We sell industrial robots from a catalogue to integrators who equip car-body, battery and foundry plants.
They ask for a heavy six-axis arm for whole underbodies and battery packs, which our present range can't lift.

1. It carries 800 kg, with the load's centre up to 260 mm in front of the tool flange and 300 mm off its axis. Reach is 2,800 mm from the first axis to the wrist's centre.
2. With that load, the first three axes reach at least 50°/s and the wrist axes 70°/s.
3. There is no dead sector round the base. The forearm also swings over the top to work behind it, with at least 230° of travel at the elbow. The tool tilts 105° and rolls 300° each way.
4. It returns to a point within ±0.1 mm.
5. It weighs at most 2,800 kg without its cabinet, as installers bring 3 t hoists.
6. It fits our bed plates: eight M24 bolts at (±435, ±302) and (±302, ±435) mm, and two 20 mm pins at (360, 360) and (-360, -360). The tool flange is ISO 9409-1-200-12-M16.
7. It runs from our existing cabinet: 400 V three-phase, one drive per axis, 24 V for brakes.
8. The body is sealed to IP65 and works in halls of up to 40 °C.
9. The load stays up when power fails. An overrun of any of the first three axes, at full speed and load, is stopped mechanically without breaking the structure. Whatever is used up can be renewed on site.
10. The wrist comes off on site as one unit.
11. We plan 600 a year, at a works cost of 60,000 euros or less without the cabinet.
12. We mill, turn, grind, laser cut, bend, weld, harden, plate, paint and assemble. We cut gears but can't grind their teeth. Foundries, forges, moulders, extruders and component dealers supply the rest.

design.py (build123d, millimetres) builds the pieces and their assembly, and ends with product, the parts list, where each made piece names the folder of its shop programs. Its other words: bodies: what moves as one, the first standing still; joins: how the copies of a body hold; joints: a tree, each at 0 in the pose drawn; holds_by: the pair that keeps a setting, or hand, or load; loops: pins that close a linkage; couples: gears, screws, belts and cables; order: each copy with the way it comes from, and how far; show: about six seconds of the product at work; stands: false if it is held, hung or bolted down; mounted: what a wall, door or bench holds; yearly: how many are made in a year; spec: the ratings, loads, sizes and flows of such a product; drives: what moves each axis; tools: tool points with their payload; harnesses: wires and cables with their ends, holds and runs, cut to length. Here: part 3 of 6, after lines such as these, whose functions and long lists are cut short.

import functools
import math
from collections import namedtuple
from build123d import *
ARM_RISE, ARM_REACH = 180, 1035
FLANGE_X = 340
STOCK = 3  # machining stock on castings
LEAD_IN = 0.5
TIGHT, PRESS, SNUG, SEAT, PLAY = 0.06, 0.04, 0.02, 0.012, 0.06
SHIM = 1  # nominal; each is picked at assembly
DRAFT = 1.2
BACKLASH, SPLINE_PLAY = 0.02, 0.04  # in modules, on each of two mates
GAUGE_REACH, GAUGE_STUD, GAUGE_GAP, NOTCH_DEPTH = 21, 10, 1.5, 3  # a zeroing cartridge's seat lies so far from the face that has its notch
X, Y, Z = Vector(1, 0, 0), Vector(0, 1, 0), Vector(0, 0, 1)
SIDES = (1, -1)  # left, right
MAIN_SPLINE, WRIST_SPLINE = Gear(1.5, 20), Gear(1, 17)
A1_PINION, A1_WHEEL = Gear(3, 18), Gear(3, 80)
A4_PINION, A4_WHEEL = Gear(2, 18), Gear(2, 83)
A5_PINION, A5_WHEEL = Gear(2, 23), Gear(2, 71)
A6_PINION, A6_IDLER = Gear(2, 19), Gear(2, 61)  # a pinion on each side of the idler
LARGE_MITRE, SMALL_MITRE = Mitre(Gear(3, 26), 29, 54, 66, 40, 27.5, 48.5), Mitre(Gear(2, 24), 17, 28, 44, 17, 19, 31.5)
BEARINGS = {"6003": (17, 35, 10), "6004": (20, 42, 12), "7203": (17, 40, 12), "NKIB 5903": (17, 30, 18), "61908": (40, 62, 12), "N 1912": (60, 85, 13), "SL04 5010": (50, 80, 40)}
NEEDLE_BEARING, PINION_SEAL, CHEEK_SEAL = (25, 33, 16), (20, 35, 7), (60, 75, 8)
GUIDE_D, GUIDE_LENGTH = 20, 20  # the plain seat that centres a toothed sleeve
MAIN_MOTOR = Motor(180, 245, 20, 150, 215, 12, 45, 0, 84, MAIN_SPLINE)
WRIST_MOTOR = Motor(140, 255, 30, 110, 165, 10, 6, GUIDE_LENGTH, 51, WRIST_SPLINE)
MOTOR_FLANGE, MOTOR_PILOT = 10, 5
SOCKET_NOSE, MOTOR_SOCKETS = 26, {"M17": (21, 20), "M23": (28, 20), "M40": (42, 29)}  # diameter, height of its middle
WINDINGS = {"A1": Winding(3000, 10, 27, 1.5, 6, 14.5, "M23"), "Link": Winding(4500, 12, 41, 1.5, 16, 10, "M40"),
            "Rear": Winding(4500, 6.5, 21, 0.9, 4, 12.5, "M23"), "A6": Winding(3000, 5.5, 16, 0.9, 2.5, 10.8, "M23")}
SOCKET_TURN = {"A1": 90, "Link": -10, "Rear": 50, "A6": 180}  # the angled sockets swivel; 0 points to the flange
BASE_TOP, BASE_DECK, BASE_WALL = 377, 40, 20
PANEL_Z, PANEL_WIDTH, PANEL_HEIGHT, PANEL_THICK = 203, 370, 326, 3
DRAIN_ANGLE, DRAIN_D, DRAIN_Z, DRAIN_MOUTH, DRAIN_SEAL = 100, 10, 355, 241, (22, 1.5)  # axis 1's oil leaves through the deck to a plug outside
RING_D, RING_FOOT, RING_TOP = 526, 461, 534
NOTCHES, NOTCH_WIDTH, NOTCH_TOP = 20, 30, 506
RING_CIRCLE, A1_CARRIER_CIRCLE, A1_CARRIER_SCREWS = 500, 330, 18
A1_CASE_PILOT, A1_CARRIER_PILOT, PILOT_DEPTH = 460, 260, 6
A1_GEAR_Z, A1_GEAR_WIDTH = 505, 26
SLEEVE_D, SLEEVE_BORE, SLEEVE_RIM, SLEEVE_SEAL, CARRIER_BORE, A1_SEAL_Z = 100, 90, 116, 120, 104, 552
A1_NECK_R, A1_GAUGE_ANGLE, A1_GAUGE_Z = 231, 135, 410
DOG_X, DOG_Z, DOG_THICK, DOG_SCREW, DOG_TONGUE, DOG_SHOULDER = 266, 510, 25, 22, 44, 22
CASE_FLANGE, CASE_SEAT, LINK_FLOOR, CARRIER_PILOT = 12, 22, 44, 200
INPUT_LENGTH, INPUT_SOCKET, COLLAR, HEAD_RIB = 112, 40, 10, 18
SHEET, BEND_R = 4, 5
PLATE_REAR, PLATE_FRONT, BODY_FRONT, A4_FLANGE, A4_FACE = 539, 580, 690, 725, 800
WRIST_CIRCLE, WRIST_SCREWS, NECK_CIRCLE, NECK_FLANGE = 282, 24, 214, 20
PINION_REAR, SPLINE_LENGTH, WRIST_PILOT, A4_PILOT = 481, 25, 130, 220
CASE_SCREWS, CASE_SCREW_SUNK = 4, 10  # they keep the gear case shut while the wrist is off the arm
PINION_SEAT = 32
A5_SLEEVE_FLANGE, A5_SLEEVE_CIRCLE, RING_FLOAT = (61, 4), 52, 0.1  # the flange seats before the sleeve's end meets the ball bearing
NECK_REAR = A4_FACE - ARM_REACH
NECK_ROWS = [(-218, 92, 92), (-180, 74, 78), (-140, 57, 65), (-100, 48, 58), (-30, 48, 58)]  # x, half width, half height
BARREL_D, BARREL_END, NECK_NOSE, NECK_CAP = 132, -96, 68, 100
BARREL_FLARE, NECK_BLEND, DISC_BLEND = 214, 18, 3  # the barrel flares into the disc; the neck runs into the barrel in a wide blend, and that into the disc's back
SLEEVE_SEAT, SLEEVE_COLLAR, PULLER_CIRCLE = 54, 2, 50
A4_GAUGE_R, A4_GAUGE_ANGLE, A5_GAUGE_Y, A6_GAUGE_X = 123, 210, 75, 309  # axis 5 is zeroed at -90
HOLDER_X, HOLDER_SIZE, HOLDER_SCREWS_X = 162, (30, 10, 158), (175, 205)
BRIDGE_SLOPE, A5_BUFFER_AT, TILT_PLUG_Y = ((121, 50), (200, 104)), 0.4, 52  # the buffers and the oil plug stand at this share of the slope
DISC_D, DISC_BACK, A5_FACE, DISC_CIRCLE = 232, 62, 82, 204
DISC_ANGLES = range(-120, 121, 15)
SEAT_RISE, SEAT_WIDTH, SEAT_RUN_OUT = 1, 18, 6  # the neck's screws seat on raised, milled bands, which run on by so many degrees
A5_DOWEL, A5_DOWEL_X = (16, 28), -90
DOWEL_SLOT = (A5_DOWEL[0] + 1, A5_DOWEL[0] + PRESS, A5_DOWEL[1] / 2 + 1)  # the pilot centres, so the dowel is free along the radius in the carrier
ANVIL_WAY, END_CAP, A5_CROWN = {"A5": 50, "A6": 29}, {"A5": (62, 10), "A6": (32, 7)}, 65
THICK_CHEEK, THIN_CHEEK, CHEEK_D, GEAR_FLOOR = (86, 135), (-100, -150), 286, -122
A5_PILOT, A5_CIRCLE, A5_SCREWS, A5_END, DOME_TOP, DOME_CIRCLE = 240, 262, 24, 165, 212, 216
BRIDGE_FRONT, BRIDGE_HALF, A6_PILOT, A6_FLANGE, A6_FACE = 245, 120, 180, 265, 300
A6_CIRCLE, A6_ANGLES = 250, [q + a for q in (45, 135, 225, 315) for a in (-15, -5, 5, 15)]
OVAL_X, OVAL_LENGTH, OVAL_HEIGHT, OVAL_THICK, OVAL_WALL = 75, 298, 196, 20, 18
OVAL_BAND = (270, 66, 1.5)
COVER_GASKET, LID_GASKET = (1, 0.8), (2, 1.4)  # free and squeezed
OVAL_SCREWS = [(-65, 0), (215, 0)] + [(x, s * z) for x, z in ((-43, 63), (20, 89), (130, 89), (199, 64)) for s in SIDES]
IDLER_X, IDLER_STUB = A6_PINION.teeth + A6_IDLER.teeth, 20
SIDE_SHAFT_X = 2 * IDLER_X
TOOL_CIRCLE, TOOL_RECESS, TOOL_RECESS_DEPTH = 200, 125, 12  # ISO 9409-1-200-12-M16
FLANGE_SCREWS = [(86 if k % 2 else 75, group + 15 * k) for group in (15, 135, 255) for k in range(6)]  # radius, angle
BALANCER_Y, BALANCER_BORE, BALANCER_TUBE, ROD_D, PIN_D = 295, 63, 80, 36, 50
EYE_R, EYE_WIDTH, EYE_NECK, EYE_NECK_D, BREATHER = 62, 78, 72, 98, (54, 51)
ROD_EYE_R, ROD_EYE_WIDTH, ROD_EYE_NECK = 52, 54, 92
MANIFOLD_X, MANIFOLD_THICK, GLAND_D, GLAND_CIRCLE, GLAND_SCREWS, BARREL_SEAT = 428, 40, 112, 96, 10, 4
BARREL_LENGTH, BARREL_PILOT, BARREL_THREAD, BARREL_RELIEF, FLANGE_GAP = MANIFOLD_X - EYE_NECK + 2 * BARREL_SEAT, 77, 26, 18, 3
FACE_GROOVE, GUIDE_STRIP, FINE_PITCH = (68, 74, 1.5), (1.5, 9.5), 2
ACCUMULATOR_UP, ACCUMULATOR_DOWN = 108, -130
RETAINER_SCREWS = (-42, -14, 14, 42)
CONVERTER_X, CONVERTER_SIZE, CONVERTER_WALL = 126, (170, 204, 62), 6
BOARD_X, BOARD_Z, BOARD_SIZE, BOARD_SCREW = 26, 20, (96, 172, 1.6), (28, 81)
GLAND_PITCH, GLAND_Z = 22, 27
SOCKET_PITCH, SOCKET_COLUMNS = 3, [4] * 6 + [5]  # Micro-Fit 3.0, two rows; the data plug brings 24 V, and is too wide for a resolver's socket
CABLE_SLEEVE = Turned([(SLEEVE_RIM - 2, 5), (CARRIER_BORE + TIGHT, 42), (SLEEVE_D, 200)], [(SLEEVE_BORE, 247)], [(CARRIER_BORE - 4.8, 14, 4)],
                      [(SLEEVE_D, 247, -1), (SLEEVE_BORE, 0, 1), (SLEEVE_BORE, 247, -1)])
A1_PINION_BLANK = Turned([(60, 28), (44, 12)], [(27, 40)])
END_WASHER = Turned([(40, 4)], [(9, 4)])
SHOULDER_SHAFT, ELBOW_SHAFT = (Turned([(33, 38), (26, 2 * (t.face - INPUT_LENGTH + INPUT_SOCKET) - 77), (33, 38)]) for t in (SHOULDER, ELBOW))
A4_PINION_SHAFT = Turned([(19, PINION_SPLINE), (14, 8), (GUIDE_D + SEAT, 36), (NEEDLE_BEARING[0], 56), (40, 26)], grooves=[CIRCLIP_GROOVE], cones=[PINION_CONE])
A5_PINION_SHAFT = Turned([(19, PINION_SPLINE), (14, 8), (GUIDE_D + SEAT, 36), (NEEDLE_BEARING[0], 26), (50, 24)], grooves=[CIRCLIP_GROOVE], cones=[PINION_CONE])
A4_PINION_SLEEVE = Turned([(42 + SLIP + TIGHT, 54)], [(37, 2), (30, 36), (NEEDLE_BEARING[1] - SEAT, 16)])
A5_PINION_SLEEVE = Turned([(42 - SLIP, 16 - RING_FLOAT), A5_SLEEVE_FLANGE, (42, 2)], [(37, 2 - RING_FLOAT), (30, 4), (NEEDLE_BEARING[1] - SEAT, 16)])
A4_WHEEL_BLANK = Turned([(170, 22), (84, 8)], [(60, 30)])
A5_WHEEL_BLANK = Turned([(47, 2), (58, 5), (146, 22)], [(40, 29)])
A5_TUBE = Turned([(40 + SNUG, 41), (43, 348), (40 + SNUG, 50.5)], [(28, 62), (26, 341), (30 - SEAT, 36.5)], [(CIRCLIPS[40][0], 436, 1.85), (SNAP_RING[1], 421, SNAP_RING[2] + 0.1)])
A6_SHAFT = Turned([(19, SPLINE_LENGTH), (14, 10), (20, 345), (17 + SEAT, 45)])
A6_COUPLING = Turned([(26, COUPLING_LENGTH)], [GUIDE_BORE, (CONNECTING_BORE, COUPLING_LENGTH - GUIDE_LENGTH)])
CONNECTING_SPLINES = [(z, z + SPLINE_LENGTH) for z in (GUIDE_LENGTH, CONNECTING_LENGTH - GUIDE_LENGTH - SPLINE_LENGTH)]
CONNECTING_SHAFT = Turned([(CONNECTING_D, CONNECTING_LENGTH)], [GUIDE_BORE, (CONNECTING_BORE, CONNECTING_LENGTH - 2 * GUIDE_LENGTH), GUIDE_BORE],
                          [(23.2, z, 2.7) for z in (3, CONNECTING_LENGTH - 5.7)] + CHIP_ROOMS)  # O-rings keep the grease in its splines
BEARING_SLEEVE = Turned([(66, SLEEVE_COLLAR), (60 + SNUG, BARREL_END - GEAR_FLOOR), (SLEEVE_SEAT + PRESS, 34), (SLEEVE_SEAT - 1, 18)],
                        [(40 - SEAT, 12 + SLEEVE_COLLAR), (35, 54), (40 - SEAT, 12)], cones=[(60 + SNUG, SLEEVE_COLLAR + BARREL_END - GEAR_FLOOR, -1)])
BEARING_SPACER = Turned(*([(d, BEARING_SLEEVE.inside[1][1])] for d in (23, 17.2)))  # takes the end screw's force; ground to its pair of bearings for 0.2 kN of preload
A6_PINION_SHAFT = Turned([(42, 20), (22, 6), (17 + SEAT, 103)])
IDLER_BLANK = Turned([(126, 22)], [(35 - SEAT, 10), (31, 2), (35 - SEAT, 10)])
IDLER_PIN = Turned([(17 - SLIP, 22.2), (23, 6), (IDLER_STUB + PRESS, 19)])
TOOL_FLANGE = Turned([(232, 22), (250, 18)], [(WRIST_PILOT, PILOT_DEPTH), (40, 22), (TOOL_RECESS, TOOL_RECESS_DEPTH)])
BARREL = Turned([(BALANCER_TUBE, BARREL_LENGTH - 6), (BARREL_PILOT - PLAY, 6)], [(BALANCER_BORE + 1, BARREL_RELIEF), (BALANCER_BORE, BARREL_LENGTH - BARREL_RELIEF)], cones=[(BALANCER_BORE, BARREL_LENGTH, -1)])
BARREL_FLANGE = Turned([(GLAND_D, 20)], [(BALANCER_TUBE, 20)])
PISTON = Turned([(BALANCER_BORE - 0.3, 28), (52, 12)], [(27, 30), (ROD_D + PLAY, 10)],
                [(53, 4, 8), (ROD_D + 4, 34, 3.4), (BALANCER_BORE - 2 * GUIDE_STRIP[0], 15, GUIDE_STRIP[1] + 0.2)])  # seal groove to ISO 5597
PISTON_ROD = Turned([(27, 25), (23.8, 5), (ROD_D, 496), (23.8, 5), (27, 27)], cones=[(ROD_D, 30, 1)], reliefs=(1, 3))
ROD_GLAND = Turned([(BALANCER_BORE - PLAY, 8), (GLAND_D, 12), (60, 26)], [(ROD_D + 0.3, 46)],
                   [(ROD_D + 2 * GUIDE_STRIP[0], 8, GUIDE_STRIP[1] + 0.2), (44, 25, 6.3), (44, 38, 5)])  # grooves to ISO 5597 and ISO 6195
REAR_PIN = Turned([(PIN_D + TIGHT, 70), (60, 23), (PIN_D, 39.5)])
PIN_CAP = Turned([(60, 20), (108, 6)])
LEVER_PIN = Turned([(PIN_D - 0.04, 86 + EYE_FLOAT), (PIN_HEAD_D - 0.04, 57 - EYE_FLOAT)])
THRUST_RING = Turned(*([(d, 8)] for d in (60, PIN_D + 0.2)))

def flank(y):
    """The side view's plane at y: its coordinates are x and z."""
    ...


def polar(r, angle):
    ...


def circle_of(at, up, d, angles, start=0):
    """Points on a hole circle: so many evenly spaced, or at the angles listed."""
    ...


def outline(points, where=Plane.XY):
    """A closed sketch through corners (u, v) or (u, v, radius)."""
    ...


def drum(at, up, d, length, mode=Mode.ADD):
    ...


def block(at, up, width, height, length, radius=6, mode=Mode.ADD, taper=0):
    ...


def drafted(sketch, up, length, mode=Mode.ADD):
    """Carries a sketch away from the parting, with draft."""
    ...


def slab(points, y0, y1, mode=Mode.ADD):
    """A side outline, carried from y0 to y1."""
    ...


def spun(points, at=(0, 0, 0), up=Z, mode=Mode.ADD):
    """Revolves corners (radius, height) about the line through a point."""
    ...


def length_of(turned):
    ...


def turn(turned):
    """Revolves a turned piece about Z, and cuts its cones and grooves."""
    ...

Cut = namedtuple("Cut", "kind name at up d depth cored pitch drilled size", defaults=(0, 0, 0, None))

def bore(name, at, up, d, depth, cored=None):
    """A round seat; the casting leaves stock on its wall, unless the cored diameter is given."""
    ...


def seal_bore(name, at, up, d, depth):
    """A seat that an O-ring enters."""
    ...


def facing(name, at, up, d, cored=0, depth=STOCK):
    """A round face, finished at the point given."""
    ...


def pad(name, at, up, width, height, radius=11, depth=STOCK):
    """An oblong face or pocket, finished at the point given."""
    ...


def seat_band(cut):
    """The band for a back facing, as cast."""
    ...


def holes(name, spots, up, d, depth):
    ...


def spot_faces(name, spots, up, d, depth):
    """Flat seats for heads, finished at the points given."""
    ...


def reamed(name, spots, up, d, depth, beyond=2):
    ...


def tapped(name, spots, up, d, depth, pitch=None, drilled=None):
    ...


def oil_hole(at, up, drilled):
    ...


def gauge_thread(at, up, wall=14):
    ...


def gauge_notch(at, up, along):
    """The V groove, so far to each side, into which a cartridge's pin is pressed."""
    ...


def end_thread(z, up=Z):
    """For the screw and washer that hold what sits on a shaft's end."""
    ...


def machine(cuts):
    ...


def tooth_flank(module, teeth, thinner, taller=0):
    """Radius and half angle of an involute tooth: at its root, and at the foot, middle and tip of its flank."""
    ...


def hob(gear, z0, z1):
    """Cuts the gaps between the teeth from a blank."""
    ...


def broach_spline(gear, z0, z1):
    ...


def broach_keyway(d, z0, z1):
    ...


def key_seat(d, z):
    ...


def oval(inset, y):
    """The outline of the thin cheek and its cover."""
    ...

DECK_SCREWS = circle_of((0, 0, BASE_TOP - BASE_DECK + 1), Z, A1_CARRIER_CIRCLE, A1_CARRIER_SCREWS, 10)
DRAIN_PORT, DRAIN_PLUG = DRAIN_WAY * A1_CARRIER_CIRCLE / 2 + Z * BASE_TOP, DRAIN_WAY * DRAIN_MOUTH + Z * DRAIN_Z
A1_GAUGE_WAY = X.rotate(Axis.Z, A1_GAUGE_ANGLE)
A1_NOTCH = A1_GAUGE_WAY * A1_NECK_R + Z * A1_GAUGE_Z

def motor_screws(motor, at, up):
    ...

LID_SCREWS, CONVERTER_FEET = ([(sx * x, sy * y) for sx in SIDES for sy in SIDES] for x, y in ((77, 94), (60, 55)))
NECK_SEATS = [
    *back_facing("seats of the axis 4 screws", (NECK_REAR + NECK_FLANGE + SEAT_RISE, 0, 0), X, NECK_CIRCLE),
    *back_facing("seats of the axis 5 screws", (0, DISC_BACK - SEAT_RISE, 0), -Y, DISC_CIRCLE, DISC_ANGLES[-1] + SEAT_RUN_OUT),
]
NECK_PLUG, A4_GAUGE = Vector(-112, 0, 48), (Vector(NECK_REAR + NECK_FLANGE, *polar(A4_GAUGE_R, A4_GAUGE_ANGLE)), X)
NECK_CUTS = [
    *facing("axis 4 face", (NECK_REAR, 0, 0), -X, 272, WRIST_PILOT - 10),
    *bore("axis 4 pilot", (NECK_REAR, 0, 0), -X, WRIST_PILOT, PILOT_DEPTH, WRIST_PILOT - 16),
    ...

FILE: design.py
@functools.cache
def neck_casting():
    with BuildPart() as neck:
        for x, half_width, half_height in NECK_ROWS:
            with BuildSketch(Plane.YZ.offset(x)):
                Ellipse(half_width, half_height + 0.5)
        loft()
        face = A5_FACE + STOCK
        spun([(0, BARREL_END - STOCK), (54, BARREL_END - STOCK, 4), (56, -70, 30), (BARREL_D / 2, -52, 30), (BARREL_D / 2, 40, 20), (BARREL_FLARE / 2, face), (0, face)], up=Y)
        fillet(neck.new_edges, NECK_BLEND)
        spun([(0, DISC_BACK), (DISC_D / 2, DISC_BACK, 3), (DISC_D / 2, face), (0, face)], up=Y)
        fillet(neck.new_edges, DISC_BLEND)
        spun([(0, -STOCK), (124, -STOCK), (124, NECK_FLANGE - 7), (117, NECK_FLANGE), (0, NECK_FLANGE)], (NECK_REAR, 0, 0), X)
        drum(A4_GAUGE[0], -X, 20, NECK_FLANGE + STOCK)
        drum((0, 0, 0), X, 116, NECK_NOSE + STOCK)
        for cut in NECK_SEATS:
            seat_band(cut)
        drum(A4_GAUGE[0], X, 20, SEAT_RISE + STOCK, Mode.SUBTRACT)
        drum(NECK_PLUG, Z, 34, 20, Mode.SUBTRACT)
        spun([(0, NECK_REAR - 5), (WRIST_PILOT / 2 - STOCK, NECK_REAR - 5), (58, -205), (26, -125), (26, 2 - LARGE_MITRE.back), (34, 2 - LARGE_MITRE.back), (44, -46),
              (NECK_CAP / 2 - STOCK, -20), (NECK_CAP / 2 - STOCK, 80), (0, 80)], up=X, mode=Mode.SUBTRACT)
        spun([(0, -100), (SLEEVE_SEAT / 2 - STOCK, -100), (SLEEVE_SEAT / 2 - STOCK, -43), (40, -43), (49, -30), (49, 90), (0, 90)], up=Y, mode=Mode.SUBTRACT)
    return neck.part


def make_neck():
    with BuildPart() as neck:
        add(neck_casting())
        machine(NECK_CUTS)
    return neck.part


def clipped_round(where):
    """The outline of the axis 6 flange: a circle with four flats."""
    with BuildSketch() as sketch:
        Circle(A6_CIRCLE / 2 + 12)
        Rectangle(2 * BRIDGE_HALF, 2 * BRIDGE_HALF, mode=Mode.INTERSECT)
    return where * sketch.sketch


A5_GAUGE, A6_GAUGE = (Vector(0, A5_GAUGE_Y, -DISC_D / 2 - GAUGE_REACH), -Z), (Vector(A6_GAUGE_X, TOOL_FLANGE.outside[0][0] / 2 + GAUGE_REACH, 0), Y)
HOLDER_Y = A6_GAUGE[0].Y - HOLDER_SIZE[1]
SLOPES = [[Vector(x, 0, s * z) for x, z in BRIDGE_SLOPE] for s in SIDES]
A5_BUFFERS = [(a + (b - a) * A5_BUFFER_AT, (b - a).cross(Y * s).normalized()) for (a, b), s in zip(SLOPES, SIDES)]
CHEEK_HOLE, TILT_PLUG = CHEEK_SEAL[1] - 2 * STOCK, (A5_BUFFERS[1][0] + Y * TILT_PLUG_Y, A5_BUFFERS[1][1])
TILT_CUTS = [
    *facing("axis 5 face", (0, THICK_CHEEK[1], 0), Y, CHEEK_D + 6, A5_PILOT - 10),
    *seal_bore("axis 5 seat", (0, THICK_CHEEK[1], 0), Y, A5_PILOT, THICK_CHEEK[1] - THICK_CHEEK[0]),
    *tapped("axis 5 threads", circle_of((0, THICK_CHEEK[1], 0), Y, A5_CIRCLE, A5_SCREWS), Y, 8, 20),
    *pad("cover face", (OVAL_X, THIN_CHEEK[1], 0), -Y, OVAL_LENGTH + 12, OVAL_HEIGHT + 12, 41),
    *bore("cheek bearing seat", (0, GEAR_FLOOR, 0), -Y, BEARINGS["N 1912"][1] - PRESS, BEARINGS["N 1912"][2], CHEEK_HOLE),
    *bore("cheek seal seat", (0, GEAR_FLOOR, 0), -Y, CHEEK_SEAL[1], THIN_CHEEK[0] - GEAR_FLOOR + 1),
    *bore("room for the collar", (SIDE_SHAFT_X, GEAR_FLOOR, 0), -Y, 68, 2.5, SLEEVE_SEAT - 2 * STOCK),
    *bore("sleeve shoulder", (SIDE_SHAFT_X, GEAR_FLOOR, 0), -Y, 61, BARREL_END - GEAR_FLOOR, SLEEVE_SEAT - 2 * STOCK),
    *bore("sleeve seat", (SIDE_SHAFT_X, GEAR_FLOOR, 0), -Y, SLEEVE_SEAT, length_of(BEARING_SLEEVE) + 1),
    *spot_faces("idler seat", [(IDLER_X, GEAR_FLOOR + 1, 0)], -Y, 26, 2),
    *reamed("idler pin hole", [(IDLER_X, GEAR_FLOOR + 1, 0)], -Y, IDLER_STUB, 22),
    *tapped("rear cover threads", [(x, THIN_CHEEK[1], z) for x, z in OVAL_SCREWS if x < OVAL_X], -Y, 6, 12, drilled=THIN_CHEEK[0] - THIN_CHEEK[1] + 1),
    *tapped("front cover threads", [(x, THIN_CHEEK[1], z) for x, z in OVAL_SCREWS if x > OVAL_X], -Y, 6, 12),  # blind, over the oil room
    *oil_hole(*TILT_PLUG, 26),
    *facing("axis 6 face", (BRIDGE_FRONT, 0, 0), X, 290, A6_PILOT - 10),
    *seal_bore("axis 6 seat", (BRIDGE_FRONT, 0, 0), X, A6_PILOT, CASE_SEAT),
    *tapped("axis 6 threads", circle_of((BRIDGE_FRONT, 0, 0), X, A6_CIRCLE, A6_ANGLES), X, 10, 18),
    *gauge_thread(*A5_GAUGE),
    *pad("seat of the gauge holder", (HOLDER_X + 38, HOLDER_Y, 0), Y, 100, HOLDER_SIZE[0] + 0.1, depth=6),
    *tapped("holder threads", [(x, HOLDER_Y, 0) for x in HOLDER_SCREWS_X], Y, 8, 14),
    *(c for at, up in A5_BUFFERS for c in tapped("buffer threads", [at], up, 8, 12.5, drilled=14.5)),
]


@functools.cache
def tilt_housing_casting():
    with BuildPart() as housing:
        with BuildSketch(flank(THICK_CHEEK[0])):
            with BuildLine():
                top, bottom = polar(CHEEK_D / 2 - 2, 80), polar(CHEEK_D / 2 - 2, -80)
                ThreePointArc(top, (2 - CHEEK_D / 2, 0), bottom)
                Polyline(bottom, (226, -92), (226, 92), top)
            make_face()
        extrude(amount=THICK_CHEEK[1] - THICK_CHEEK[0] - 3, dir=Y)
        fillet(housing.faces().sort_by(Axis.Y)[-1].edges(), 14)
        drum((0, THICK_CHEEK[0] + 8, 0), Y, CHEEK_D, THICK_CHEEK[1] - THICK_CHEEK[0] - 8 + STOCK)
        extrude(oval(0, THIN_CHEEK[0]), THIN_CHEEK[0] - THIN_CHEEK[1] + STOCK, dir=-Y)
        upper = [*((x, z, 20) for x, z in BRIDGE_SLOPE), (224, BRIDGE_SLOPE[1][1])]
        slab([(x, -z, *r) for x, z, *r in upper] + upper[::-1], THIN_CHEEK[0] - 12, THICK_CHEEK[0] + 12)
        extrude(clipped_round(Plane.YZ.offset(212)), BRIDGE_FRONT + STOCK - 212)
        block(A5_GAUGE[0] + Y * 6, Z, 24, 32, 12, 8)
        extrude(oval(OVAL_WALL, GEAR_FLOOR), 40, dir=-Y, mode=Mode.SUBTRACT)
        drum((0, THICK_CHEEK[0] - 1, 0), Y, A5_PILOT - 2 * STOCK, 60, Mode.SUBTRACT)
        drum((0, THIN_CHEEK[0] + 1, 0), -Y, CHEEK_HOLE, 30, Mode.SUBTRACT)
        drum((SIDE_SHAFT_X, -30, 0), -Y, SLEEVE_SEAT - 2 * STOCK, 100, Mode.SUBTRACT)
        drum((214, 0, 0), X, A6_PILOT - 2 * STOCK, 50, Mode.SUBTRACT)
        slab([(131, -38, 10), (196, -72, 10), (216, -72), (216, 72), (196, 72, 10), (131, 38, 10)], -42, 82, Mode.SUBTRACT)
        for s in SIDES:
            drum((192, -41, s * 52), -Y, 30, 58, Mode.SUBTRACT)
    return housing.part


def make_tilt_housing():
    with BuildPart() as housing:
        add(tilt_housing_casting())
        machine(TILT_CUTS)
    return housing.part


HOLDER_CUTS = [
    *holes("screw holes", [(0, HOLDER_SIZE[1] / 2, x - HOLDER_X) for x in HOLDER_SCREWS_X], Y, 9, HOLDER_SIZE[1] + 1),
    *gauge_thread((0, HOLDER_SIZE[1] / 2, A6_GAUGE_X - HOLDER_X), Y),
]

def make_gauge_holder():
    with BuildPart() as holder:
        Box(*HOLDER_SIZE, align=(Align.CENTER, Align.CENTER, Align.MIN))
        machine(HOLDER_CUTS)
    return holder.part


OVAL_SEATS = [(x, -10, z) for x, z in OVAL_SCREWS]
OVAL_CUTS = [
    *pad("joint face", (OVAL_X, 0, 0), Y, OVAL_LENGTH + 12, OVAL_HEIGHT + 12, 41),
    *holes("screw holes", [(x, 0, z) for x, z in OVAL_SCREWS], Y, 6.6, 11),
    *spot_faces("counterbores", OVAL_SEATS, -Y, 12, OVAL_THICK + OVAL_BAND[2] - 10),
]


def gear_cover_casting():
    with BuildPart() as cover:
        loft([oval(0, STOCK), oval(1, -12), oval(4, -17), oval(12, -OVAL_THICK)], ruled=True)
        block((OVAL_X, -OVAL_THICK, 0), -Y, *OVAL_BAND, 24, taper=30)
        loft([oval(19, STOCK), oval(24, 7 - OVAL_THICK)], mode=Mode.SUBTRACT)
    return cover.part


def make_gear_cover():
    with BuildPart() as cover:
        add(gear_cover_casting())
        machine(OVAL_CUTS)
    return cover.part


def make_cover_gasket():
    with BuildPart() as gasket:
        with BuildSketch():
            for inset, mode in ((0, Mode.ADD), (OVAL_WALL, Mode.SUBTRACT)):
                add(flank(0).to_local_coords(oval(inset, 0)), mode=mode)
            with Locations(OVAL_SCREWS):
                Circle(3.3, mode=Mode.SUBTRACT)
        extrude(amount=COVER_GASKET[0])
    return gasket.part


DOME_HEIGHT, DOME_SKIRT = DOME_TOP - A5_END, 7
DOME_SEATS = circle_of((0, 0, 10), Z, DOME_CIRCLE, 6)
DOME_CUTS = [
    *holes("screw holes", [p - Z * 10 for p in DOME_SEATS], -Z, 6.6, 14),
    *spot_faces("counterbores", DOME_SEATS, Z, 12, DOME_HEIGHT - 10),
]


def dome_cover_casting():
    with BuildPart() as cover:
        spun([(CHEEK_D / 2 - 9, -DOME_SKIRT), (CHEEK_D / 2 - 1, -DOME_SKIRT), (CHEEK_D / 2 - 3, 28, 14), (70, DOME_HEIGHT, 200), (0, DOME_HEIGHT), (0, DOME_HEIGHT - 8),
              (69, DOME_HEIGHT - 8, 192), (CHEEK_D / 2 - 11, 22, 6)])
        for p in DOME_SEATS:
            spun([(0, 0), (8, 0), (10, 33), (0, 33)], (p.X, p.Y, 0))
    return cover.part


def make_dome_cover():
    with BuildPart() as cover:
        add(dome_cover_casting())
        machine(DOME_CUTS)
    return cover.part


FLANGE_THICK = FLANGE_X - A6_FACE
FLANGE_SEATS = [(*polar(r, a), FLANGE_THICK - 12) for r, a in FLANGE_SCREWS]
FLANGE_CUTS = [
    *holes("screw holes", [(x, y, FLANGE_THICK) for x, y, _ in FLANGE_SEATS], Z, 11, FLANGE_THICK + 0.5),
    *spot_faces("counterbores", FLANGE_SEATS, Z, 17.5, 12),
    *tapped("tool threads", circle_of((0, 0, FLANGE_THICK), Z, TOOL_CIRCLE, 12, 15), Z, 16, 26),
    *reamed("pin hole", [(TOOL_CIRCLE / 2, 0, FLANGE_THICK)], Z, 12, 14),
    *gauge_notch((0, -TOOL_FLANGE.outside[0][0] / 2, A6_GAUGE_X - A6_FACE), -Y, Z * 4),
]


def make_tool_flange():
    with BuildPart() as flange:
        turn(TOOL_FLANGE)
        machine(FLANGE_CUTS)
    return flange.part


def make_flange_cap():
    with BuildPart() as cap:
        with BuildSketch() as sketch:
            Rectangle(56, 56)
            chamfer(sketch.vertices(), 9)
        extrude(amount=1)
    return cap.part


# ================================================================ balancer
def eye_cuts(width, neck):
    """The bearing's seat (P7), with a shoulder behind it, and the face of the neck."""
    _, seat, length = BEARINGS["SL04 5010"]
    return bore("bearing seat", (0, 0, width / 2), Z, seat - PRESS, (width + length) / 2, 72) + facing("neck face", (neck, 0, 0), X, 124)


CYLINDER_EYE_CUTS = [
    *eye_cuts(EYE_WIDTH, EYE_NECK),
    *bore("barrel seat", (EYE_NECK, 0, 0), X, BALANCER_TUBE + 0.2, BARREL_SEAT, 0),
    *holes("breather", [(EYE_NECK, 22, 0)], X, 5, 16),
    *tapped("breather thread", [BREATHER], Y, 12, 12, 1.5, 33),
]
ROD_EYE_CUTS = eye_cuts(ROD_EYE_WIDTH, ROD_EYE_NECK) + tapped("rod thread", [(ROD_EYE_NECK, 0, 0)], X, PISTON_ROD.outside[-1][0], 36, 2)
ROD_CUTS = holes("hole for a tommy bar", [(ROD_D / 2, 0, length_of(PISTON_ROD) - 44)], X, 8, ROD_D + 1)
PISTON_CUTS = holes("holes for a pin spanner", circle_of((0, 0, 0), Z, 41, 4), -Z, 7, 9)


def cylinder_eye_casting():
    with BuildPart() as eye:
        spun([(0, -EYE_WIDTH / 2), (EYE_R - 1, -EYE_WIDTH / 2, 4), (EYE_R, 0), (EYE_R - 1, EYE_WIDTH / 2, 4), (0, EYE_WIDTH / 2)])
        spun([(0, 20), (34, 20), (38, 60), (EYE_NECK_D / 2, 66), (EYE_NECK_D / 2, EYE_NECK + STOCK), (0, EYE_NECK + STOCK)], up=X)
        drum(BREATHER, -Y, 22, 24)
        Cylinder(36, 100, mode=Mode.SUBTRACT)
    return eye.part


def make_cylinder_eye():
    with BuildPart() as eye:
        add(cylinder_eye_casting())
        machine(CYLINDER_EYE_CUTS)
    return eye.part


def rod_eye_casting():
    with BuildPart() as eye:
        spun([(0, -ROD_EYE_WIDTH / 2), (ROD_EYE_R - 1, -ROD_EYE_WIDTH / 2, 3), (ROD_EYE_R, 0), (ROD_EYE_R - 1, ROD_EYE_WIDTH / 2, 3), (0, ROD_EYE_WIDTH / 2)])
        drum((0, 0, 0), X, 46, ROD_EYE_NECK + STOCK)
        Cylinder(36, 100, mode=Mode.SUBTRACT)
    return eye.part


def make_rod_eye():
    with BuildPart() as eye:
        add(rod_eye_casting())
        machine(ROD_EYE_CUTS)
    return eye.part


MANIFOLD_ENDS = [(0, ACCUMULATOR_UP + 30, MANIFOLD_THICK / 2), (0, ACCUMULATOR_DOWN - 30, MANIFOLD_THICK / 2)]
MANIFOLD_FACES = [(BARREL_SEAT, -Z), (MANIFOLD_THICK, Z)]
MANIFOLD_CUTS = [
    *pad("front face", (0, -11, MANIFOLD_THICK), Z, 130, 330, 41),
    *bore("mouth of the gland seat", (0, 0, MANIFOLD_THICK), Z, BALANCER_BORE, 1, BALANCER_BORE),
    *(Cut("groove", "O-ring groove", Z * z, up, FACE_GROOVE[1], FACE_GROOVE[2], FACE_GROOVE[0]) for z, up in MANIFOLD_FACES),
    *holes("gland screws", circle_of((0, 0, MANIFOLD_THICK), Z, GLAND_CIRCLE, GLAND_SCREWS), Z, 9, MANIFOLD_THICK + 1),
    *tapped("front port", [(0, ACCUMULATOR_DOWN, MANIFOLD_THICK)], Z, 18, 14, 1.5, 20),
    *pad("rear face", (0, -11, 0), -Z, 130, 330, 41),
    *bore("barrel seat", (0, 0, 0), -Z, BARREL_PILOT, BARREL_SEAT, BALANCER_BORE - 2 * STOCK),
    *bore("gland seat", (0, 0, BARREL_SEAT), -Z, BALANCER_BORE, MANIFOLD_THICK),
    *(c for at, s in zip(MANIFOLD_ENDS, SIDES) for c in pad("valve face", at, Y * s, 46, 56)),
    *tapped("rear ports", [(0, ACCUMULATOR_UP, 0), (0, ACCUMULATOR_DOWN, 0)], -Z, 18, 14, 1.5, 24),
    *(c for at, s in zip(MANIFOLD_ENDS, SIDES) for c in holes("oil gallery", [at], Y * s, 10.5, abs(at[1]) - 29) + tapped("valve thread", [at], Y * s, 12, 12, 1.5)),
]


def manifold_casting():
    with BuildPart() as manifold:
        with BuildSketch(Plane.XY.offset(MANIFOLD_THICK / 2)) as sketch:
            Circle(GLAND_D / 2 + 2)
            with Locations((0, (MANIFOLD_ENDS[0][1] + MANIFOLD_ENDS[1][1]) / 2)):
                Rectangle(36, MANIFOLD_ENDS[0][1] - MANIFOLD_ENDS[1][1] + 2 * STOCK)
            fillet(sketch.vertices(), 6)
        for s in SIDES:
            drafted(sketch.sketch, Z * s, MANIFOLD_THICK / 2 + STOCK)
        Cylinder(BALANCER_BORE / 2 - STOCK, 120, mode=Mode.SUBTRACT)
    return manifold.part


def make_manifold():
    with BuildPart() as manifold:
        add(manifold_casting())
        machine(MANIFOLD_CUTS)
    return manifold.part


def make_cylinder_barrel():
    with BuildPart() as barrel:
        turn(BARREL)
    return barrel.part


GLAND_CUTS = holes("screw holes", circle_of((0, 0, 20), Z, GLAND_CIRCLE, GLAND_SCREWS), Z, 9, 13)
BARREL_FLANGE_CUTS = tapped("gland threads", circle_of((0, 0, length_of(BARREL_FLANGE)), Z, GLAND_CIRCLE, GLAND_SCREWS), Z, 8, length_of(BARREL_FLANGE) + 3)


def make_barrel_flange():
    with BuildPart() as flange:
        turn(BARREL_FLANGE)
        machine(BARREL_FLANGE_CUTS)
    return flange.part


def pin_threads(pin):
    return tapped("retainer threads", [(x, 0, length_of(pin)) for x in RETAINER_SCREWS[1:3]], Z, 8, 18)


CAP_SEATS = [(x, 0, 17) for x in RETAINER_SCREWS[1:3]]
CAP_CUTS = holes("screw holes", [(x, y, length_of(PIN_CAP)) for x, y, _ in CAP_SEATS], Z, 9, 26.5) + spot_faces("counterbores", CAP_SEATS, Z, 15, 9)
REAR_PIN_CUTS, LEVER_PIN_CUTS = pin_threads(REAR_PIN), pin_threads(LEVER_PIN)


def make_retaining_plate():
    with BuildPart() as plate:
        with BuildSketch():
            SlotOverall(104, 84)
            with Locations([(x, 0) for x in RETAINER_SCREWS]):
                Circle(4.5, mode=Mode.SUBTRACT)
        extrude(amount=SHEET)
    return plate.part


# ================================================================ resolver converter
BOARD_POSTS = [(BOARD_X + 10 + sx * BOARD_SCREW[0], sy * BOARD_SCREW[1], BOARD_Z) for sx in SIDES for sy in SIDES]
GLAND_SEATS = [(1.2 - CONVERTER_SIZE[0] / 2, GLAND_PITCH * k, GLAND_Z) for k in range(-3, 4)]
CONVERTER_CUTS = [
    *pad("lid face", (0, 0, CONVERTER_SIZE[2]), Z, CONVERTER_SIZE[0] + 30, CONVERTER_SIZE[1] + 30, 41),
    *tapped("lid threads", [(x, y, CONVERTER_SIZE[2]) for x, y in LID_SCREWS], Z, 4, 10),
    *tapped("board threads", BOARD_POSTS, Z, 4, 10),
    *tapped("foot threads", [(x, y, 0) for x, y in CONVERTER_FEET], -Z, 4, 8),
    *spot_faces("gland seats", GLAND_SEATS, -X, 19, 1),
    *tapped("gland threads", GLAND_SEATS, -X, 12, 9, 1.5),
]


def converter_box_casting():
    length, width, height = CONVERTER_SIZE
    with BuildPart() as box:
        block((0, 0, height + STOCK), -Z, length, width, height + STOCK, 8, taper=DRAFT)
        block((0, 0, height + STOCK), -Z, length - 2 * CONVERTER_WALL, width - 2 * CONVERTER_WALL, height + STOCK - CONVERTER_WALL, 6, Mode.SUBTRACT, DRAFT)
        for x, y in LID_SCREWS:
            spun([(0, 0), (8, 0), (6, height + STOCK), (0, height + STOCK)], (x, y, 0))
        for x, y in CONVERTER_FEET:
            spun([(0, 0), (6, 0), (5, 13), (0, 13)], (x, y, 0))
        for at in BOARD_POSTS:
            spun([(0, -BOARD_Z), (6, -BOARD_Z), (4.5, 0), (0, 0)], at)
        block((0, 0, height + STOCK), -Z, length, width, height + STOCK, 8, Mode.INTERSECT, DRAFT)
    return box.part


def make_converter_box():
    with BuildPart() as box:
        add(converter_box_casting())
        machine(CONVERTER_CUTS)
    return box.part


def make_converter_lid():
    with BuildPart() as lid:
        with BuildSketch():
            RectangleRounded(*CONVERTER_SIZE[:2], 8)
            with Locations(LID_SCREWS):
                Circle(2.25, mode=Mode.SUBTRACT)
        extrude(amount=PANEL_THICK)
    return lid.part


def make_lid_gasket():
    with BuildPart() as gasket:
        with BuildSketch():
            RectangleRounded(*CONVERTER_SIZE[:2], 8)
            RectangleRounded(*(size - 2 * CONVERTER_WALL - 2 for size in CONVERTER_SIZE[:2]), 18, mode=Mode.SUBTRACT)
            with Locations(LID_SCREWS):
                Circle(2.25, mode=Mode.SUBTRACT)
        extrude(amount=LID_GASKET[0])
    return gasket.part


def make_converter_board():
    with BuildPart() as board:
        with BuildSketch():
            Rectangle(*BOARD_SIZE[:2])
            with Locations([(x - BOARD_X, y) for x, y, _ in BOARD_POSTS]):
                Circle(2.15, mode=Mode.SUBTRACT)
            for (_, y, _), columns in zip(GLAND_SEATS, SOCKET_COLUMNS):  # pegs of the Micro-Fit sockets
                with Locations((4.6 - BOARD_SIZE[0] / 2, y)), GridLocations(0, SOCKET_PITCH * (columns - 1) - 4.3, 1, 2):
                    Circle(1.5, mode=Mode.SUBTRACT)
        extrude(amount=BOARD_SIZE[2])
    return board.part


# ================================================================ shafts, gears and other turned pieces
TUBE_REAR, A6_SHAFT_REAR = PLATE_FRONT - BEARINGS["61908"][2], PLATE_REAR + WRIST_MOTOR.shaft + 1
SPUR_BACK = GEAR_FLOOR - 26  # the outer face of the three spur gears
A5_GEAR_KEY = 26.5  # from the rear of the hollow shaft
A5_TUBE_CUTS = key_seat(40, A5_GEAR_KEY) + key_seat(40, ARM_REACH - LARGE_MITRE.key - TUBE_REAR)
A6_SHAFT_CUTS = key_seat(17, ARM_REACH - SMALL_MITRE.key - A6_SHAFT_REAR) + end_thread(length_of(A6_SHAFT))
SPUR_SHAFT_CUTS = key_seat(17, -SPUR_BACK - SMALL_MITRE.key) + end_thread(length_of(A6_PINION_SHAFT))
IDLER_PIN_CUTS = end_thread(0, -Z)
BEARING_SLEEVE_CUTS = tapped("puller threads", circle_of((0, 0, 0), Z, PULLER_CIRCLE, 4, 45), -Z, 5, 10)
A5_SLEEVE_CUTS = holes("screw holes", circle_of((0, 0, PINION_SEAT - BEARINGS["6004"][2] - RING_FLOAT), Z, A5_SLEEVE_CIRCLE, 3), Z, 4.5, A5_SLEEVE_FLANGE[1] + 1)


def span(turned, step):
    """Where a step of the outside begins and ends."""
    start = sum(length for _, length in turned.outside[:step])
    return start, start + turned.outside[step][1]


def make_cable_sleeve():
    with BuildPart() as sleeve:
        turn(CABLE_SLEEVE)
    return sleeve.part


def make_a1_pinion():
    with BuildPart() as pinion:
        turn(A1_PINION_BLANK)
        hob(A1_PINION, *span(A1_PINION_BLANK, 0))
        broach_spline(MAIN_SPLINE, 0, length_of(A1_PINION_BLANK))
    return pinion.part


def make_end_washer():
    with BuildPart() as washer:
        turn(END_WASHER)
    return washer.part


def make_a2_cross_shaft():
    with BuildPart() as shaft:
        turn(SHOULDER_SHAFT)
        hob(MAIN_SPLINE, *span(SHOULDER_SHAFT, 0))
        hob(MAIN_SPLINE, *span(SHOULDER_SHAFT, 2))
    return shaft.part


def make_a3_cross_shaft():
    with BuildPart() as shaft:
        turn(ELBOW_SHAFT)
        hob(MAIN_SPLINE, *span(ELBOW_SHAFT, 0))
        hob(MAIN_SPLINE, *span(ELBOW_SHAFT, 2))
    return shaft.part


def make_a4_pinion_shaft():
    with BuildPart() as shaft:
        turn(A4_PINION_SHAFT)
        hob(WRIST_SPLINE, *span(A4_PINION_SHAFT, 0))
        hob(A4_PINION, *span(A4_PINION_SHAFT, 4))
    return shaft.part


def make_a5_pinion_shaft():
    with BuildPart() as shaft:
        turn(A5_PINION_SHAFT)
        hob(WRIST_SPLINE, *span(A5_PINION_SHAFT, 0))
        hob(A5_PINION, *span(A5_PINION_SHAFT, 4))
    return shaft.part


def make_a4_pinion_sleeve():
    with BuildPart() as sleeve:
        turn(A4_PINION_SLEEVE)
    return sleeve.part


def make_a5_pinion_sleeve():
    with BuildPart() as sleeve:
        turn(A5_PINION_SLEEVE)
        machine(A5_SLEEVE_CUTS)
    return sleeve.part


def make_a4_gear():
    with BuildPart() as gear:
        turn(A4_WHEEL_BLANK)
        hob(A4_WHEEL, *span(A4_WHEEL_BLANK, 0))
        broach_keyway(60, 0, length_of(A4_WHEEL_BLANK))
    return gear.part


def make_a5_gear():
    with BuildPart() as gear:
        turn(A5_WHEEL_BLANK)
        hob(A5_WHEEL, *span(A5_WHEEL_BLANK, 2))
        broach_keyway(40, 0, length_of(A5_WHEEL_BLANK))
    return gear.part


def make_a5_hollow_shaft():
    with BuildPart() as shaft:
        turn(A5_TUBE)
        machine(A5_TUBE_CUTS)
    return shaft.part


def make_a6_shaft():
    with BuildPart() as shaft:
        turn(A6_SHAFT)
        hob(WRIST_SPLINE, *span(A6_SHAFT, 0))
        machine(A6_SHAFT_CUTS)
    return shaft.part


def make_a6_coupling():
    with BuildPart() as coupling:
        turn(A6_COUPLING)
        broach_spline(WRIST_SPLINE, 0, length_of(A6_COUPLING))
    return coupling.part


def make_bearing_sleeve():
    with BuildPart() as sleeve:
        turn(BEARING_SLEEVE)
        machine(BEARING_SLEEVE_CUTS)
    return sleeve.part


def make_bearing_spacer():
    with BuildPart() as spacer:
        turn(BEARING_SPACER)
    return spacer.part


def make_a6_pinion_shaft():
    with BuildPart() as shaft:
        turn(A6_PINION_SHAFT)
        hob(A6_PINION, *span(A6_PINION_SHAFT, 0))
        machine(SPUR_SHAFT_CUTS)
    return shaft.part


def make_idler_gear():
    with BuildPart() as gear:
        turn(IDLER_BLANK)
        hob(A6_IDLER, *span(IDLER_BLANK, 0))
    return gear.part


def make_idler_pin():
    with BuildPart() as pin:
        turn(IDLER_PIN)
        machine(IDLER_PIN_CUTS)
    return pin.part


def make_piston():
    with BuildPart() as piston:
        turn(PISTON)
        machine(PISTON_CUTS)
    return piston.part


def make_piston_rod():
    with BuildPart() as rod:
        turn(PISTON_ROD)
        machine(ROD_CUTS)
    return rod.part


def make_rod_gland():
    with BuildPart() as gland:
        turn(ROD_GLAND)
        machine(GLAND_CUTS)
    return gland.part


def make_rear_pin():
    with BuildPart() as pin:
        turn(REAR_PIN)
        machine(REAR_PIN_CUTS)
    return pin.part


def make_pin_cap():
    with BuildPart() as cap:
        turn(PIN_CAP)
        machine(CAP_CUTS)
    return cap.part


def make_lever_pin():
    with BuildPart() as pin:
        turn(LEVER_PIN)
        machine(LEVER_PIN_CUTS)
    return pin.part


def make_thrust_ring():
    with BuildPart() as ring:
        turn(THRUST_RING)
    return ring.part


def make_connecting_shaft():
    with BuildPart() as shaft:
        turn(CONNECTING_SHAFT)
        for ends in CONNECTING_SPLINES:
            broach_spline(WRIST_SPLINE, *ends)
    return shaft.part


# ================================================================ bought units and standard parts
def sockets(motor, kind):
    """Centres of the power and the resolver socket, and the way their plugs come out."""
    out = (-Z).rotate(Axis.X, SOCKET_TURN[kind])
    middle = Vector(motor.side / 2, -20 * out.Y, motor.length - 42)
    return *(middle + out.cross(X) * aside + X * MOTOR_SOCKETS[plug][1] for plug, aside in ((WINDINGS[kind].plug, 18), ("M17", -20))), out


def ring_groove(d, z, cord):
    spun([(d / 2 - 0.8 * cord, z - 0.68 * cord), (d / 2, z - 0.68 * cord), (d / 2, z + 0.68 * cord), (d / 2 - 0.8 * cord, z + 0.68 * cord)], mode=Mode.SUBTRACT)


def make_o_ring(inside, cord):
    with BuildPart() as ring:
        Torus((inside + cord) / 2, cord / 2)
    return ring.part

def rotor_corners(motor, gap):
    """Shaft, rotor, brake disc and resolver; with a gap, the room in which they turn."""
    shaft, rotor, end = 0.1 * motor.side + gap / 20, 0.3 * motor.side + gap, motor.length
    return [(0, -motor.collar), (shaft, -motor.collar), (shaft, 30 - gap), (rotor, 30 - gap), (rotor, end - 60 + gap), (shaft, end - 60 + gap), (shaft, end - 42 - gap),
            (rotor, end - 42 - gap), (rotor, end - 34 + gap), (shaft, end - 34 + gap), (shaft, end - 8 - gap), (22 + gap, end - 8 - gap), (22 + gap, end + 8 + gap), (0, end + 8 + gap)]


def make_motor(motor, kind):
    *centres, out = sockets(motor, kind)
    corners = motor_screws(motor, (0, 0, 0), Z)
    with BuildPart() as case:
        with BuildSketch() as section:
            Rectangle(motor.side, motor.side)
            chamfer(section.vertices(), 9)
        extrude(amount=motor.length)
        for p in corners:
            block(p * (1 + 14 / p.length) + Z * MOTOR_FLANGE, Z, 44, 44, motor.length, 11, Mode.SUBTRACT)
            drum(p, Z, motor.screw + 1.5, MOTOR_FLANGE, Mode.SUBTRACT)
        with BuildSketch(Plane.XY.offset(26), Plane.XY.offset(motor.length - 30)):  # seams of the end shields
            Rectangle(motor.side + 2, motor.side + 2)
            Rectangle(motor.side - 2, motor.side - 2, mode=Mode.SUBTRACT)
        extrude(amount=1.5, mode=Mode.SUBTRACT)
        if motor is MAIN_MOTOR:
            with BuildSketch(Plane.XY.offset(27)):  # flutes of the stator's housing
                with PolarLocations(motor.side / 2, 4), GridLocations(0, 0.38 * motor.side, 1, 2):
                    Rectangle(5, 0.05 * motor.side)
            extrude(amount=motor.length - 56, mode=Mode.SUBTRACT)
        spun([(0, motor.length), (0.44 * motor.side, motor.length), (0.41 * motor.side, motor.length + motor.cap, 5), (0, motor.length + motor.cap)])
        for p in circle_of((0, 0, motor.length + motor.cap), Z, 0.66 * motor.side, 4, 45):  # sunk screws of the resolver's cap
            drum(p, -Z, 11, 5, Mode.SUBTRACT)
            spun([(0, -5), (4.25, -5), (4.25, -0.5), (2, -0.5), (2, -3), (0, -3)], p)
        drum((0, 0, 0), -Z, motor.pilot - PLAY, MOTOR_PILOT)
        ring_groove(motor.pilot, -MOTOR_PILOT / 2, 2)
        for centre, (d, rise) in zip(centres, (MOTOR_SOCKETS[WINDINGS[kind].plug], MOTOR_SOCKETS["M17"])):
            spun([(0, -rise - 4), (d / 2 + 1, -rise - 4), (d / 2 + 1, d / 2 + 2, 2), (0, d / 2 + 2)], centre, X)
            drum(centre, out, d - 3, SOCKET_NOSE)
        spun(rotor_corners(motor, 1), mode=Mode.SUBTRACT)
    return case.part


def shaft_end(motor):
    return tapped("centre thread", [(0, 0, -motor.shaft)], -Z, 8, 28) if motor is MAIN_MOTOR else []


@functools.cache
def make_rotor(motor):
    with BuildPart() as rotor:
        drum((0, 0, -motor.shaft), Z, motor.spline.module * (motor.spline.teeth + 2), motor.shaft - motor.collar)
        hob(motor.spline, -motor.shaft, -motor.collar - motor.guide)
        if motor.guide:
            drum((0, 0, -motor.collar), -Z, GUIDE_D, motor.guide)
        spun(rotor_corners(motor, 0))
        machine(shaft_end(motor))
    return rotor.part


# A reducer's case and carrier meet along "seam", where their main bearings run; the cycloid discs and cranks are not drawn.
Reducer = namedtuple("Reducer", "case seam carrier case_cuts carrier_cuts groove carrier_groove", defaults=(None,))


def anvil_way(axis, mouth, foot):
    """The section of an end cap's seat, and of the way behind it."""
    size, depth = END_CAP[axis]
    return [(size / 2 + LEAD_IN, mouth), (size / 2, mouth - 1.5), (size / 2, mouth - depth), (ANVIL_WAY[axis] / 2, mouth - depth), (ANVIL_WAY[axis] / 2, foot)]


def collar(r, z, gap=0):
    """The bearing that locates a reducer's input; with a gap, its seat."""
    return [(r + gap, z - gap), (r + gap + 8, z - gap), (r + gap + 8, z + COLLAR + gap), (r + gap, z + COLLAR + gap)]


def twin_reducer(t):
    top, back, rim, pilot = t.face - t.seat, 8 - t.seat, t.circle / 2 + 13, (t.pilot - PLAY) / 2
    spigot, hub = (CARRIER_PILOT - PLAY) / 2, top - INPUT_LENGTH + COLLAR - 0.1
    return Reducer(
        [(pilot - 16, back + 4), (36, back + 4), (36, hub), (26.05, hub), (26.05, back), (pilot - 7, back), (pilot - 7, 1 - CASE_SEAT), (pilot, 1 - CASE_SEAT), (pilot, 0),
         (t.head_d / 2 - 2, 0), (t.head_d / 2 - 2, CASE_FLANGE), (t.body_d / 2, CASE_FLANGE), (t.body_d / 2, top - 1)],
        [(rim, top - 1), (rim, 22), (pilot - 26, 22), (pilot - 26, back + 14), (pilot - 16, back + 14), (pilot - 16, back + 5)],
        [(37, back + 5), (37, hub + COLLAR + 0.2), (26.05, hub + COLLAR + 0.2), (26.05, top + 5), (spigot, top + 5), (spigot, top), (rim - 0.05, top)],
        holes("case screws", circle_of((0, 0, CASE_FLANGE), Z, t.case_circle, t.case_screws, 7.5), Z, 13.5, CASE_FLANGE),
        tapped("carrier threads", circle_of((0, 0, top), Z, t.circle, t.screws), Z, t.screw, 29), (t.pilot, -10, 3))


A1_REDUCER = Reducer(
    [(A1_NECK_R, 395), (A1_NECK_R, 426), (229, 428), (239, 432), (239, RING_FOOT), (RING_D / 2 - 1, RING_FOOT), (RING_D / 2 - 1, RING_TOP), ((A1_CASE_PILOT - PLAY) / 2, RING_TOP),
     ((A1_CASE_PILOT - PLAY) / 2, RING_TOP + 5), (204, RING_TOP + 5)],
    [(204, 490), (204, 472), (192, 472), (192, 420), (208, 420), (208, 395)],
    [(207.95, 394), (226, 394), (226, BASE_TOP), ((A1_CARRIER_PILOT - PLAY) / 2, BASE_TOP), ((A1_CARRIER_PILOT - PLAY) / 2, BASE_TOP - 5),
     (CARRIER_BORE / 2 + 1, BASE_TOP - 5), (CARRIER_BORE / 2, BASE_TOP - 2), (CARRIER_BORE / 2, 419.9), (70.05, 419.9), *collar(70, 450, 0.05), (70.05, 490)],
    holes("ring screws", circle_of((0, 0, RING_TOP), Z, RING_CIRCLE, NOTCHES, 9), Z, 13.5, RING_TOP - RING_FOOT) + tapped("dog threads", [(DOG_X, s * DOG_SCREW, DOG_Z) for s in SIDES], X, 16, 24)
    + gauge_notch(A1_NOTCH, A1_GAUGE_WAY, Z * 6),
    tapped("carrier threads", [(p.X, p.Y, BASE_TOP) for p in DECK_SCREWS], -Z, 16, 33) + holes("drain", [DRAIN_PORT], -Z, DRAIN_D, 115), (A1_CASE_PILOT, RING_TOP + 2.5, 2))
A4_THICK, A4_TOP = A4_FLANGE - BODY_FRONT, A4_FACE - BODY_FRONT
WRIST_SPIGOT = (WRIST_PILOT - PLAY) / 2
A4_CASE_SCREWS = circle_of((0, 0, A4_THICK - CASE_SCREW_SUNK), Z, WRIST_CIRCLE, CASE_SCREWS)
A4_REDUCER = Reducer(
    [((A4_PILOT - PLAY) / 2, -30), ((A4_PILOT - PLAY) / 2, 0), (152, 0), (152, A4_THICK), (128, A4_THICK), (128, A4_TOP - 1)],
    [(118, A4_TOP - 1), (118, 70), (92, 70), (92, -16), (100, -16), (100, -30)],
    [(30.05, -30), *collar(30, 0, 0.05), (30.05, 90.1), (24, 90.1), (24, A4_TOP + 5), (WRIST_SPIGOT, A4_TOP + 5), (WRIST_SPIGOT, A4_TOP), (117.95, A4_TOP)],
    holes("wrist screws", circle_of((0, 0, A4_THICK), Z, WRIST_CIRCLE, WRIST_SCREWS, 7.5), Z, 11, A4_THICK) + holes("case screws", A4_CASE_SCREWS, Z, 9, A4_THICK)
    + spot_faces("counterbores", A4_CASE_SCREWS, Z, 14.5, CASE_SCREW_SUNK) + gauge_notch((*polar(A4_GAUGE_R, A4_GAUGE_ANGLE), A4_TOP - 1), Z, Vector(polar(1.5, A4_GAUGE_ANGLE))),
    tapped("carrier threads", circle_of((0, 0, A4_TOP), Z, NECK_CIRCLE, WRIST_SCREWS, 7.5), Z, 10, 22), (A4_PILOT, -10, 3), (WRIST_PILOT, A4_TOP + 2.5, 2))
A5_BACK, A5_TOP = A5_FACE - THICK_CHEEK[1], A5_END - THICK_CHEEK[1]
A5_REDUCER = Reducer(
    [((A5_PILOT - PLAY) / 2, A5_BACK + 1), ((A5_PILOT - PLAY) / 2, 0), (142, 0), (142, CASE_FLANGE), (120, CASE_FLANGE), (120, A5_TOP), (88, A5_TOP), (88, 56), (66, A5_CROWN),
     *anvil_way("A5", A5_CROWN, 40.5), (78, 40.5), (78, 22), (98, 22)],
    [(98, 21), (98, 14), (92, 14), (92, -22), (113, -22), (113, A5_BACK + 1)],
    [(112.95, A5_BACK), (WRIST_SPIGOT, A5_BACK), (WRIST_SPIGOT, A5_BACK - 5), (24.05, A5_BACK - 5), *collar(24, 0, 0.05), (24.05, 21)],
    holes("case screws", circle_of((0, 0, CASE_FLANGE), Z, A5_CIRCLE, A5_SCREWS), Z, 9, CASE_FLANGE) + tapped("cover threads", circle_of((0, 0, A5_TOP), Z, DOME_CIRCLE, 6), Z, 6, 12),
    tapped("carrier threads", circle_of((0, 0, A5_BACK), Z, DISC_CIRCLE, DISC_ANGLES), -Z, 10, 22)
    + pad("dowel slot", (A5_DOWEL_X, 0, A5_BACK + DOWEL_SLOT[2]), -Z, *DOWEL_SLOT[:2], DOWEL_SLOT[1] / 2, DOWEL_SLOT[2]),
    (A5_PILOT, -10, 3), (WRIST_PILOT, A5_BACK - 2.5, 2))
A6_THICK, A6_TOP = A6_FLANGE - BRIDGE_FRONT, A6_FACE - BRIDGE_FRONT
A6_CROWN = A6_TOP + 5
A6_REDUCER = Reducer(
    [((A6_PILOT - PLAY) / 2, 1 - CASE_SEAT), ((A6_PILOT - PLAY) / 2, 0), (110, 0), (110, A6_TOP - 1)],
    [(98, A6_TOP - 1), (98, 20), (72, 20), (72, -12), (78, -12), (78, 1 - CASE_SEAT)],
    [(14.05, 1 - CASE_SEAT), *collar(14, 0, 0.05), (14.05, 40.1), *anvil_way("A6", A6_CROWN, 40.1)[::-1], (WRIST_SPIGOT, A6_CROWN), (WRIST_SPIGOT, A6_TOP), (97.95, A6_TOP)],
    holes("case screws", circle_of((0, 0, A6_THICK), Z, A6_CIRCLE, A6_ANGLES), Z, 11, A6_THICK),
    tapped("carrier threads", [(x, y, A6_TOP) for x, y, _ in FLANGE_SEATS], Z, 10, 22), (A6_PILOT, -10, 3))


def make_reducer_case(reducer):
    with BuildPart() as case:
        if reducer is A6_REDUCER:
            extrude(clipped_round(Plane.XY), A6_THICK)
            Cylinder(104, 100, mode=Mode.SUBTRACT)
        spun(reducer.case + reducer.seam)
        if reducer is A1_REDUCER:
            with Locations((0, 0, RING_FOOT)), PolarLocations(254.5, NOTCHES):
                Box(30, NOTCH_WIDTH, NOTCH_TOP - RING_FOOT, align=(Align.CENTER, Align.CENTER, Align.MIN), mode=Mode.SUBTRACT)
            block((DOG_X, 0, (RING_FOOT + RING_TOP) / 2), -X, 104, RING_TOP - RING_FOOT - 2, 30, 3)
            for s in SIDES:  # two jaws take the blow on the dog's tongue, so that its screws only hold it on
                block((DOG_X + 20, s * (DOG_TONGUE / 2 + 20.3), (RING_FOOT + DOG_Z - DOG_SHOULDER) / 2), -X, 40, DOG_Z - DOG_SHOULDER - RING_FOOT - 1, 40, 6)
        ring_groove(*reducer.groove)
        machine(reducer.case_cuts)
    return case.part


def make_reducer_carrier(reducer):
    with BuildPart() as carrier:
        spun([(r - 0.05, z) for r, z in reducer.seam] + reducer.carrier)
        if reducer.carrier_groove:
            ring_groove(*reducer.carrier_groove)
        machine(reducer.carrier_cuts)
    return carrier.part


def make_a1_centre_gear():
    top = A1_GEAR_Z + A1_GEAR_WIDTH
    with BuildPart() as gear:
        spun([(54, 420), (70, 420), *collar(70, 450), (70, A1_GEAR_Z), (123, A1_GEAR_Z), (123, top), (54, top)])
        hob(A1_WHEEL, A1_GEAR_Z, top)
    return gear.part


@functools.cache
def make_twin_input():
    with BuildPart() as gear:
        spun([(0, -INPUT_LENGTH), (26, -INPUT_LENGTH), *collar(26, COLLAR - INPUT_LENGTH), (26, -1.5), (0, -1.5)])
        for z0, z1 in ((-INPUT_LENGTH, INPUT_SOCKET - INPUT_LENGTH), (-INPUT_SOCKET - 1, 0)):
            drum((0, 0, z0), Z, MAIN_SPLINE.module * (MAIN_SPLINE.teeth - 2), z1 - z0, Mode.SUBTRACT)
            broach_spline(MAIN_SPLINE, z0, z1)
    return gear.part


A4_GEAR_X = 618


def make_a4_input():
    rear = A4_GEAR_X - BODY_FRONT
    with BuildPart() as tube:
        spun([(22.5, rear), ((60 + TIGHT) / 2, rear), ((60 + TIGHT) / 2, rear + 30), (34, rear + 30), (34, rear + 36), (30, rear + 36), *collar(30, 0), (30, 90), (22.5, 90)])
        machine(key_seat(60, rear + 15))
    return tube.part


A6_INPUT_CUTS = end_thread(SMALL_MITRE.tip, -Z)


def make_input_shaft(mitre, d, end, cuts=()):
    """A reducer's input shaft, from the apex of the mitre gear that it carries."""
    with BuildPart() as shaft:
        seat = (mitre.bore + (SNUG if mitre is LARGE_MITRE else SEAT)) / 2
        spun([(0, mitre.tip), (seat, mitre.tip), (seat, mitre.back), (d / 2, mitre.back), *collar(d / 2, end - 40), (d / 2, end), (0, end)])
        if mitre is LARGE_MITRE:
            (root, _, width), front = A5_TUBE.grooves[0], round(mitre_front(mitre))
            spun([(root / 2, front - width), (seat, front - width), (seat, front), (root / 2, front)], mode=Mode.SUBTRACT)
        machine([*key_seat(mitre.bore, mitre.key), *cuts])
    return shaft.part


def mitre_front(mitre):
    """From the apex to the flat face inside the teeth."""
    return mitre.toe * (1 + 2.5 * math.sqrt(0.5) / mitre.gear.teeth)


def make_mitre_gear(mitre):
    """Straight teeth that run to the apex at the origin; the hub points to -Z."""
    module, teeth = mitre.gear
    pitch_r, lean = module * teeth / 2, math.sqrt(0.5)
    heel = [(r * lean, 2 * pitch_r - r * lean, a / lean) for r, a in tooth_flank(module, teeth / lean, BACKLASH * module)]
    (root_r, root_z, _), (tip_r, tip_z, _) = heel[0], heel[-1]
    shrink = mitre.toe / pitch_r
    with BuildPart() as gear:
        loft([outline([polar(r * depth / z, 360 * k / teeth + way * a) for k in range(teeth) for way in (-1, 1) for r, z, a in (heel[0], *heel[2:])[::-way]], Plane.XY.offset(-depth))
              for depth in (tip_z * shrink - 1, root_z)], ruled=True)
        spun([(0, -root_z * shrink), (root_r * shrink - 1, -root_z * shrink), (tip_r * shrink, -tip_z * shrink - 0.5), (tip_r - 0.5, -tip_z * shrink - 0.5), (tip_r - 0.5, -tip_z),
              (root_r - 1, -root_z), (0, -root_z)], mode=Mode.INTERSECT)
        drum((0, 0, SHIM - mitre.back), Z, mitre.hub_d, mitre.back - SHIM - root_z + 1)
        drum((0, 0, 0), -Z, mitre.bore, mitre.back, Mode.SUBTRACT)
        broach_keyway(mitre.bore, -mitre.back, 0)
    return gear.part
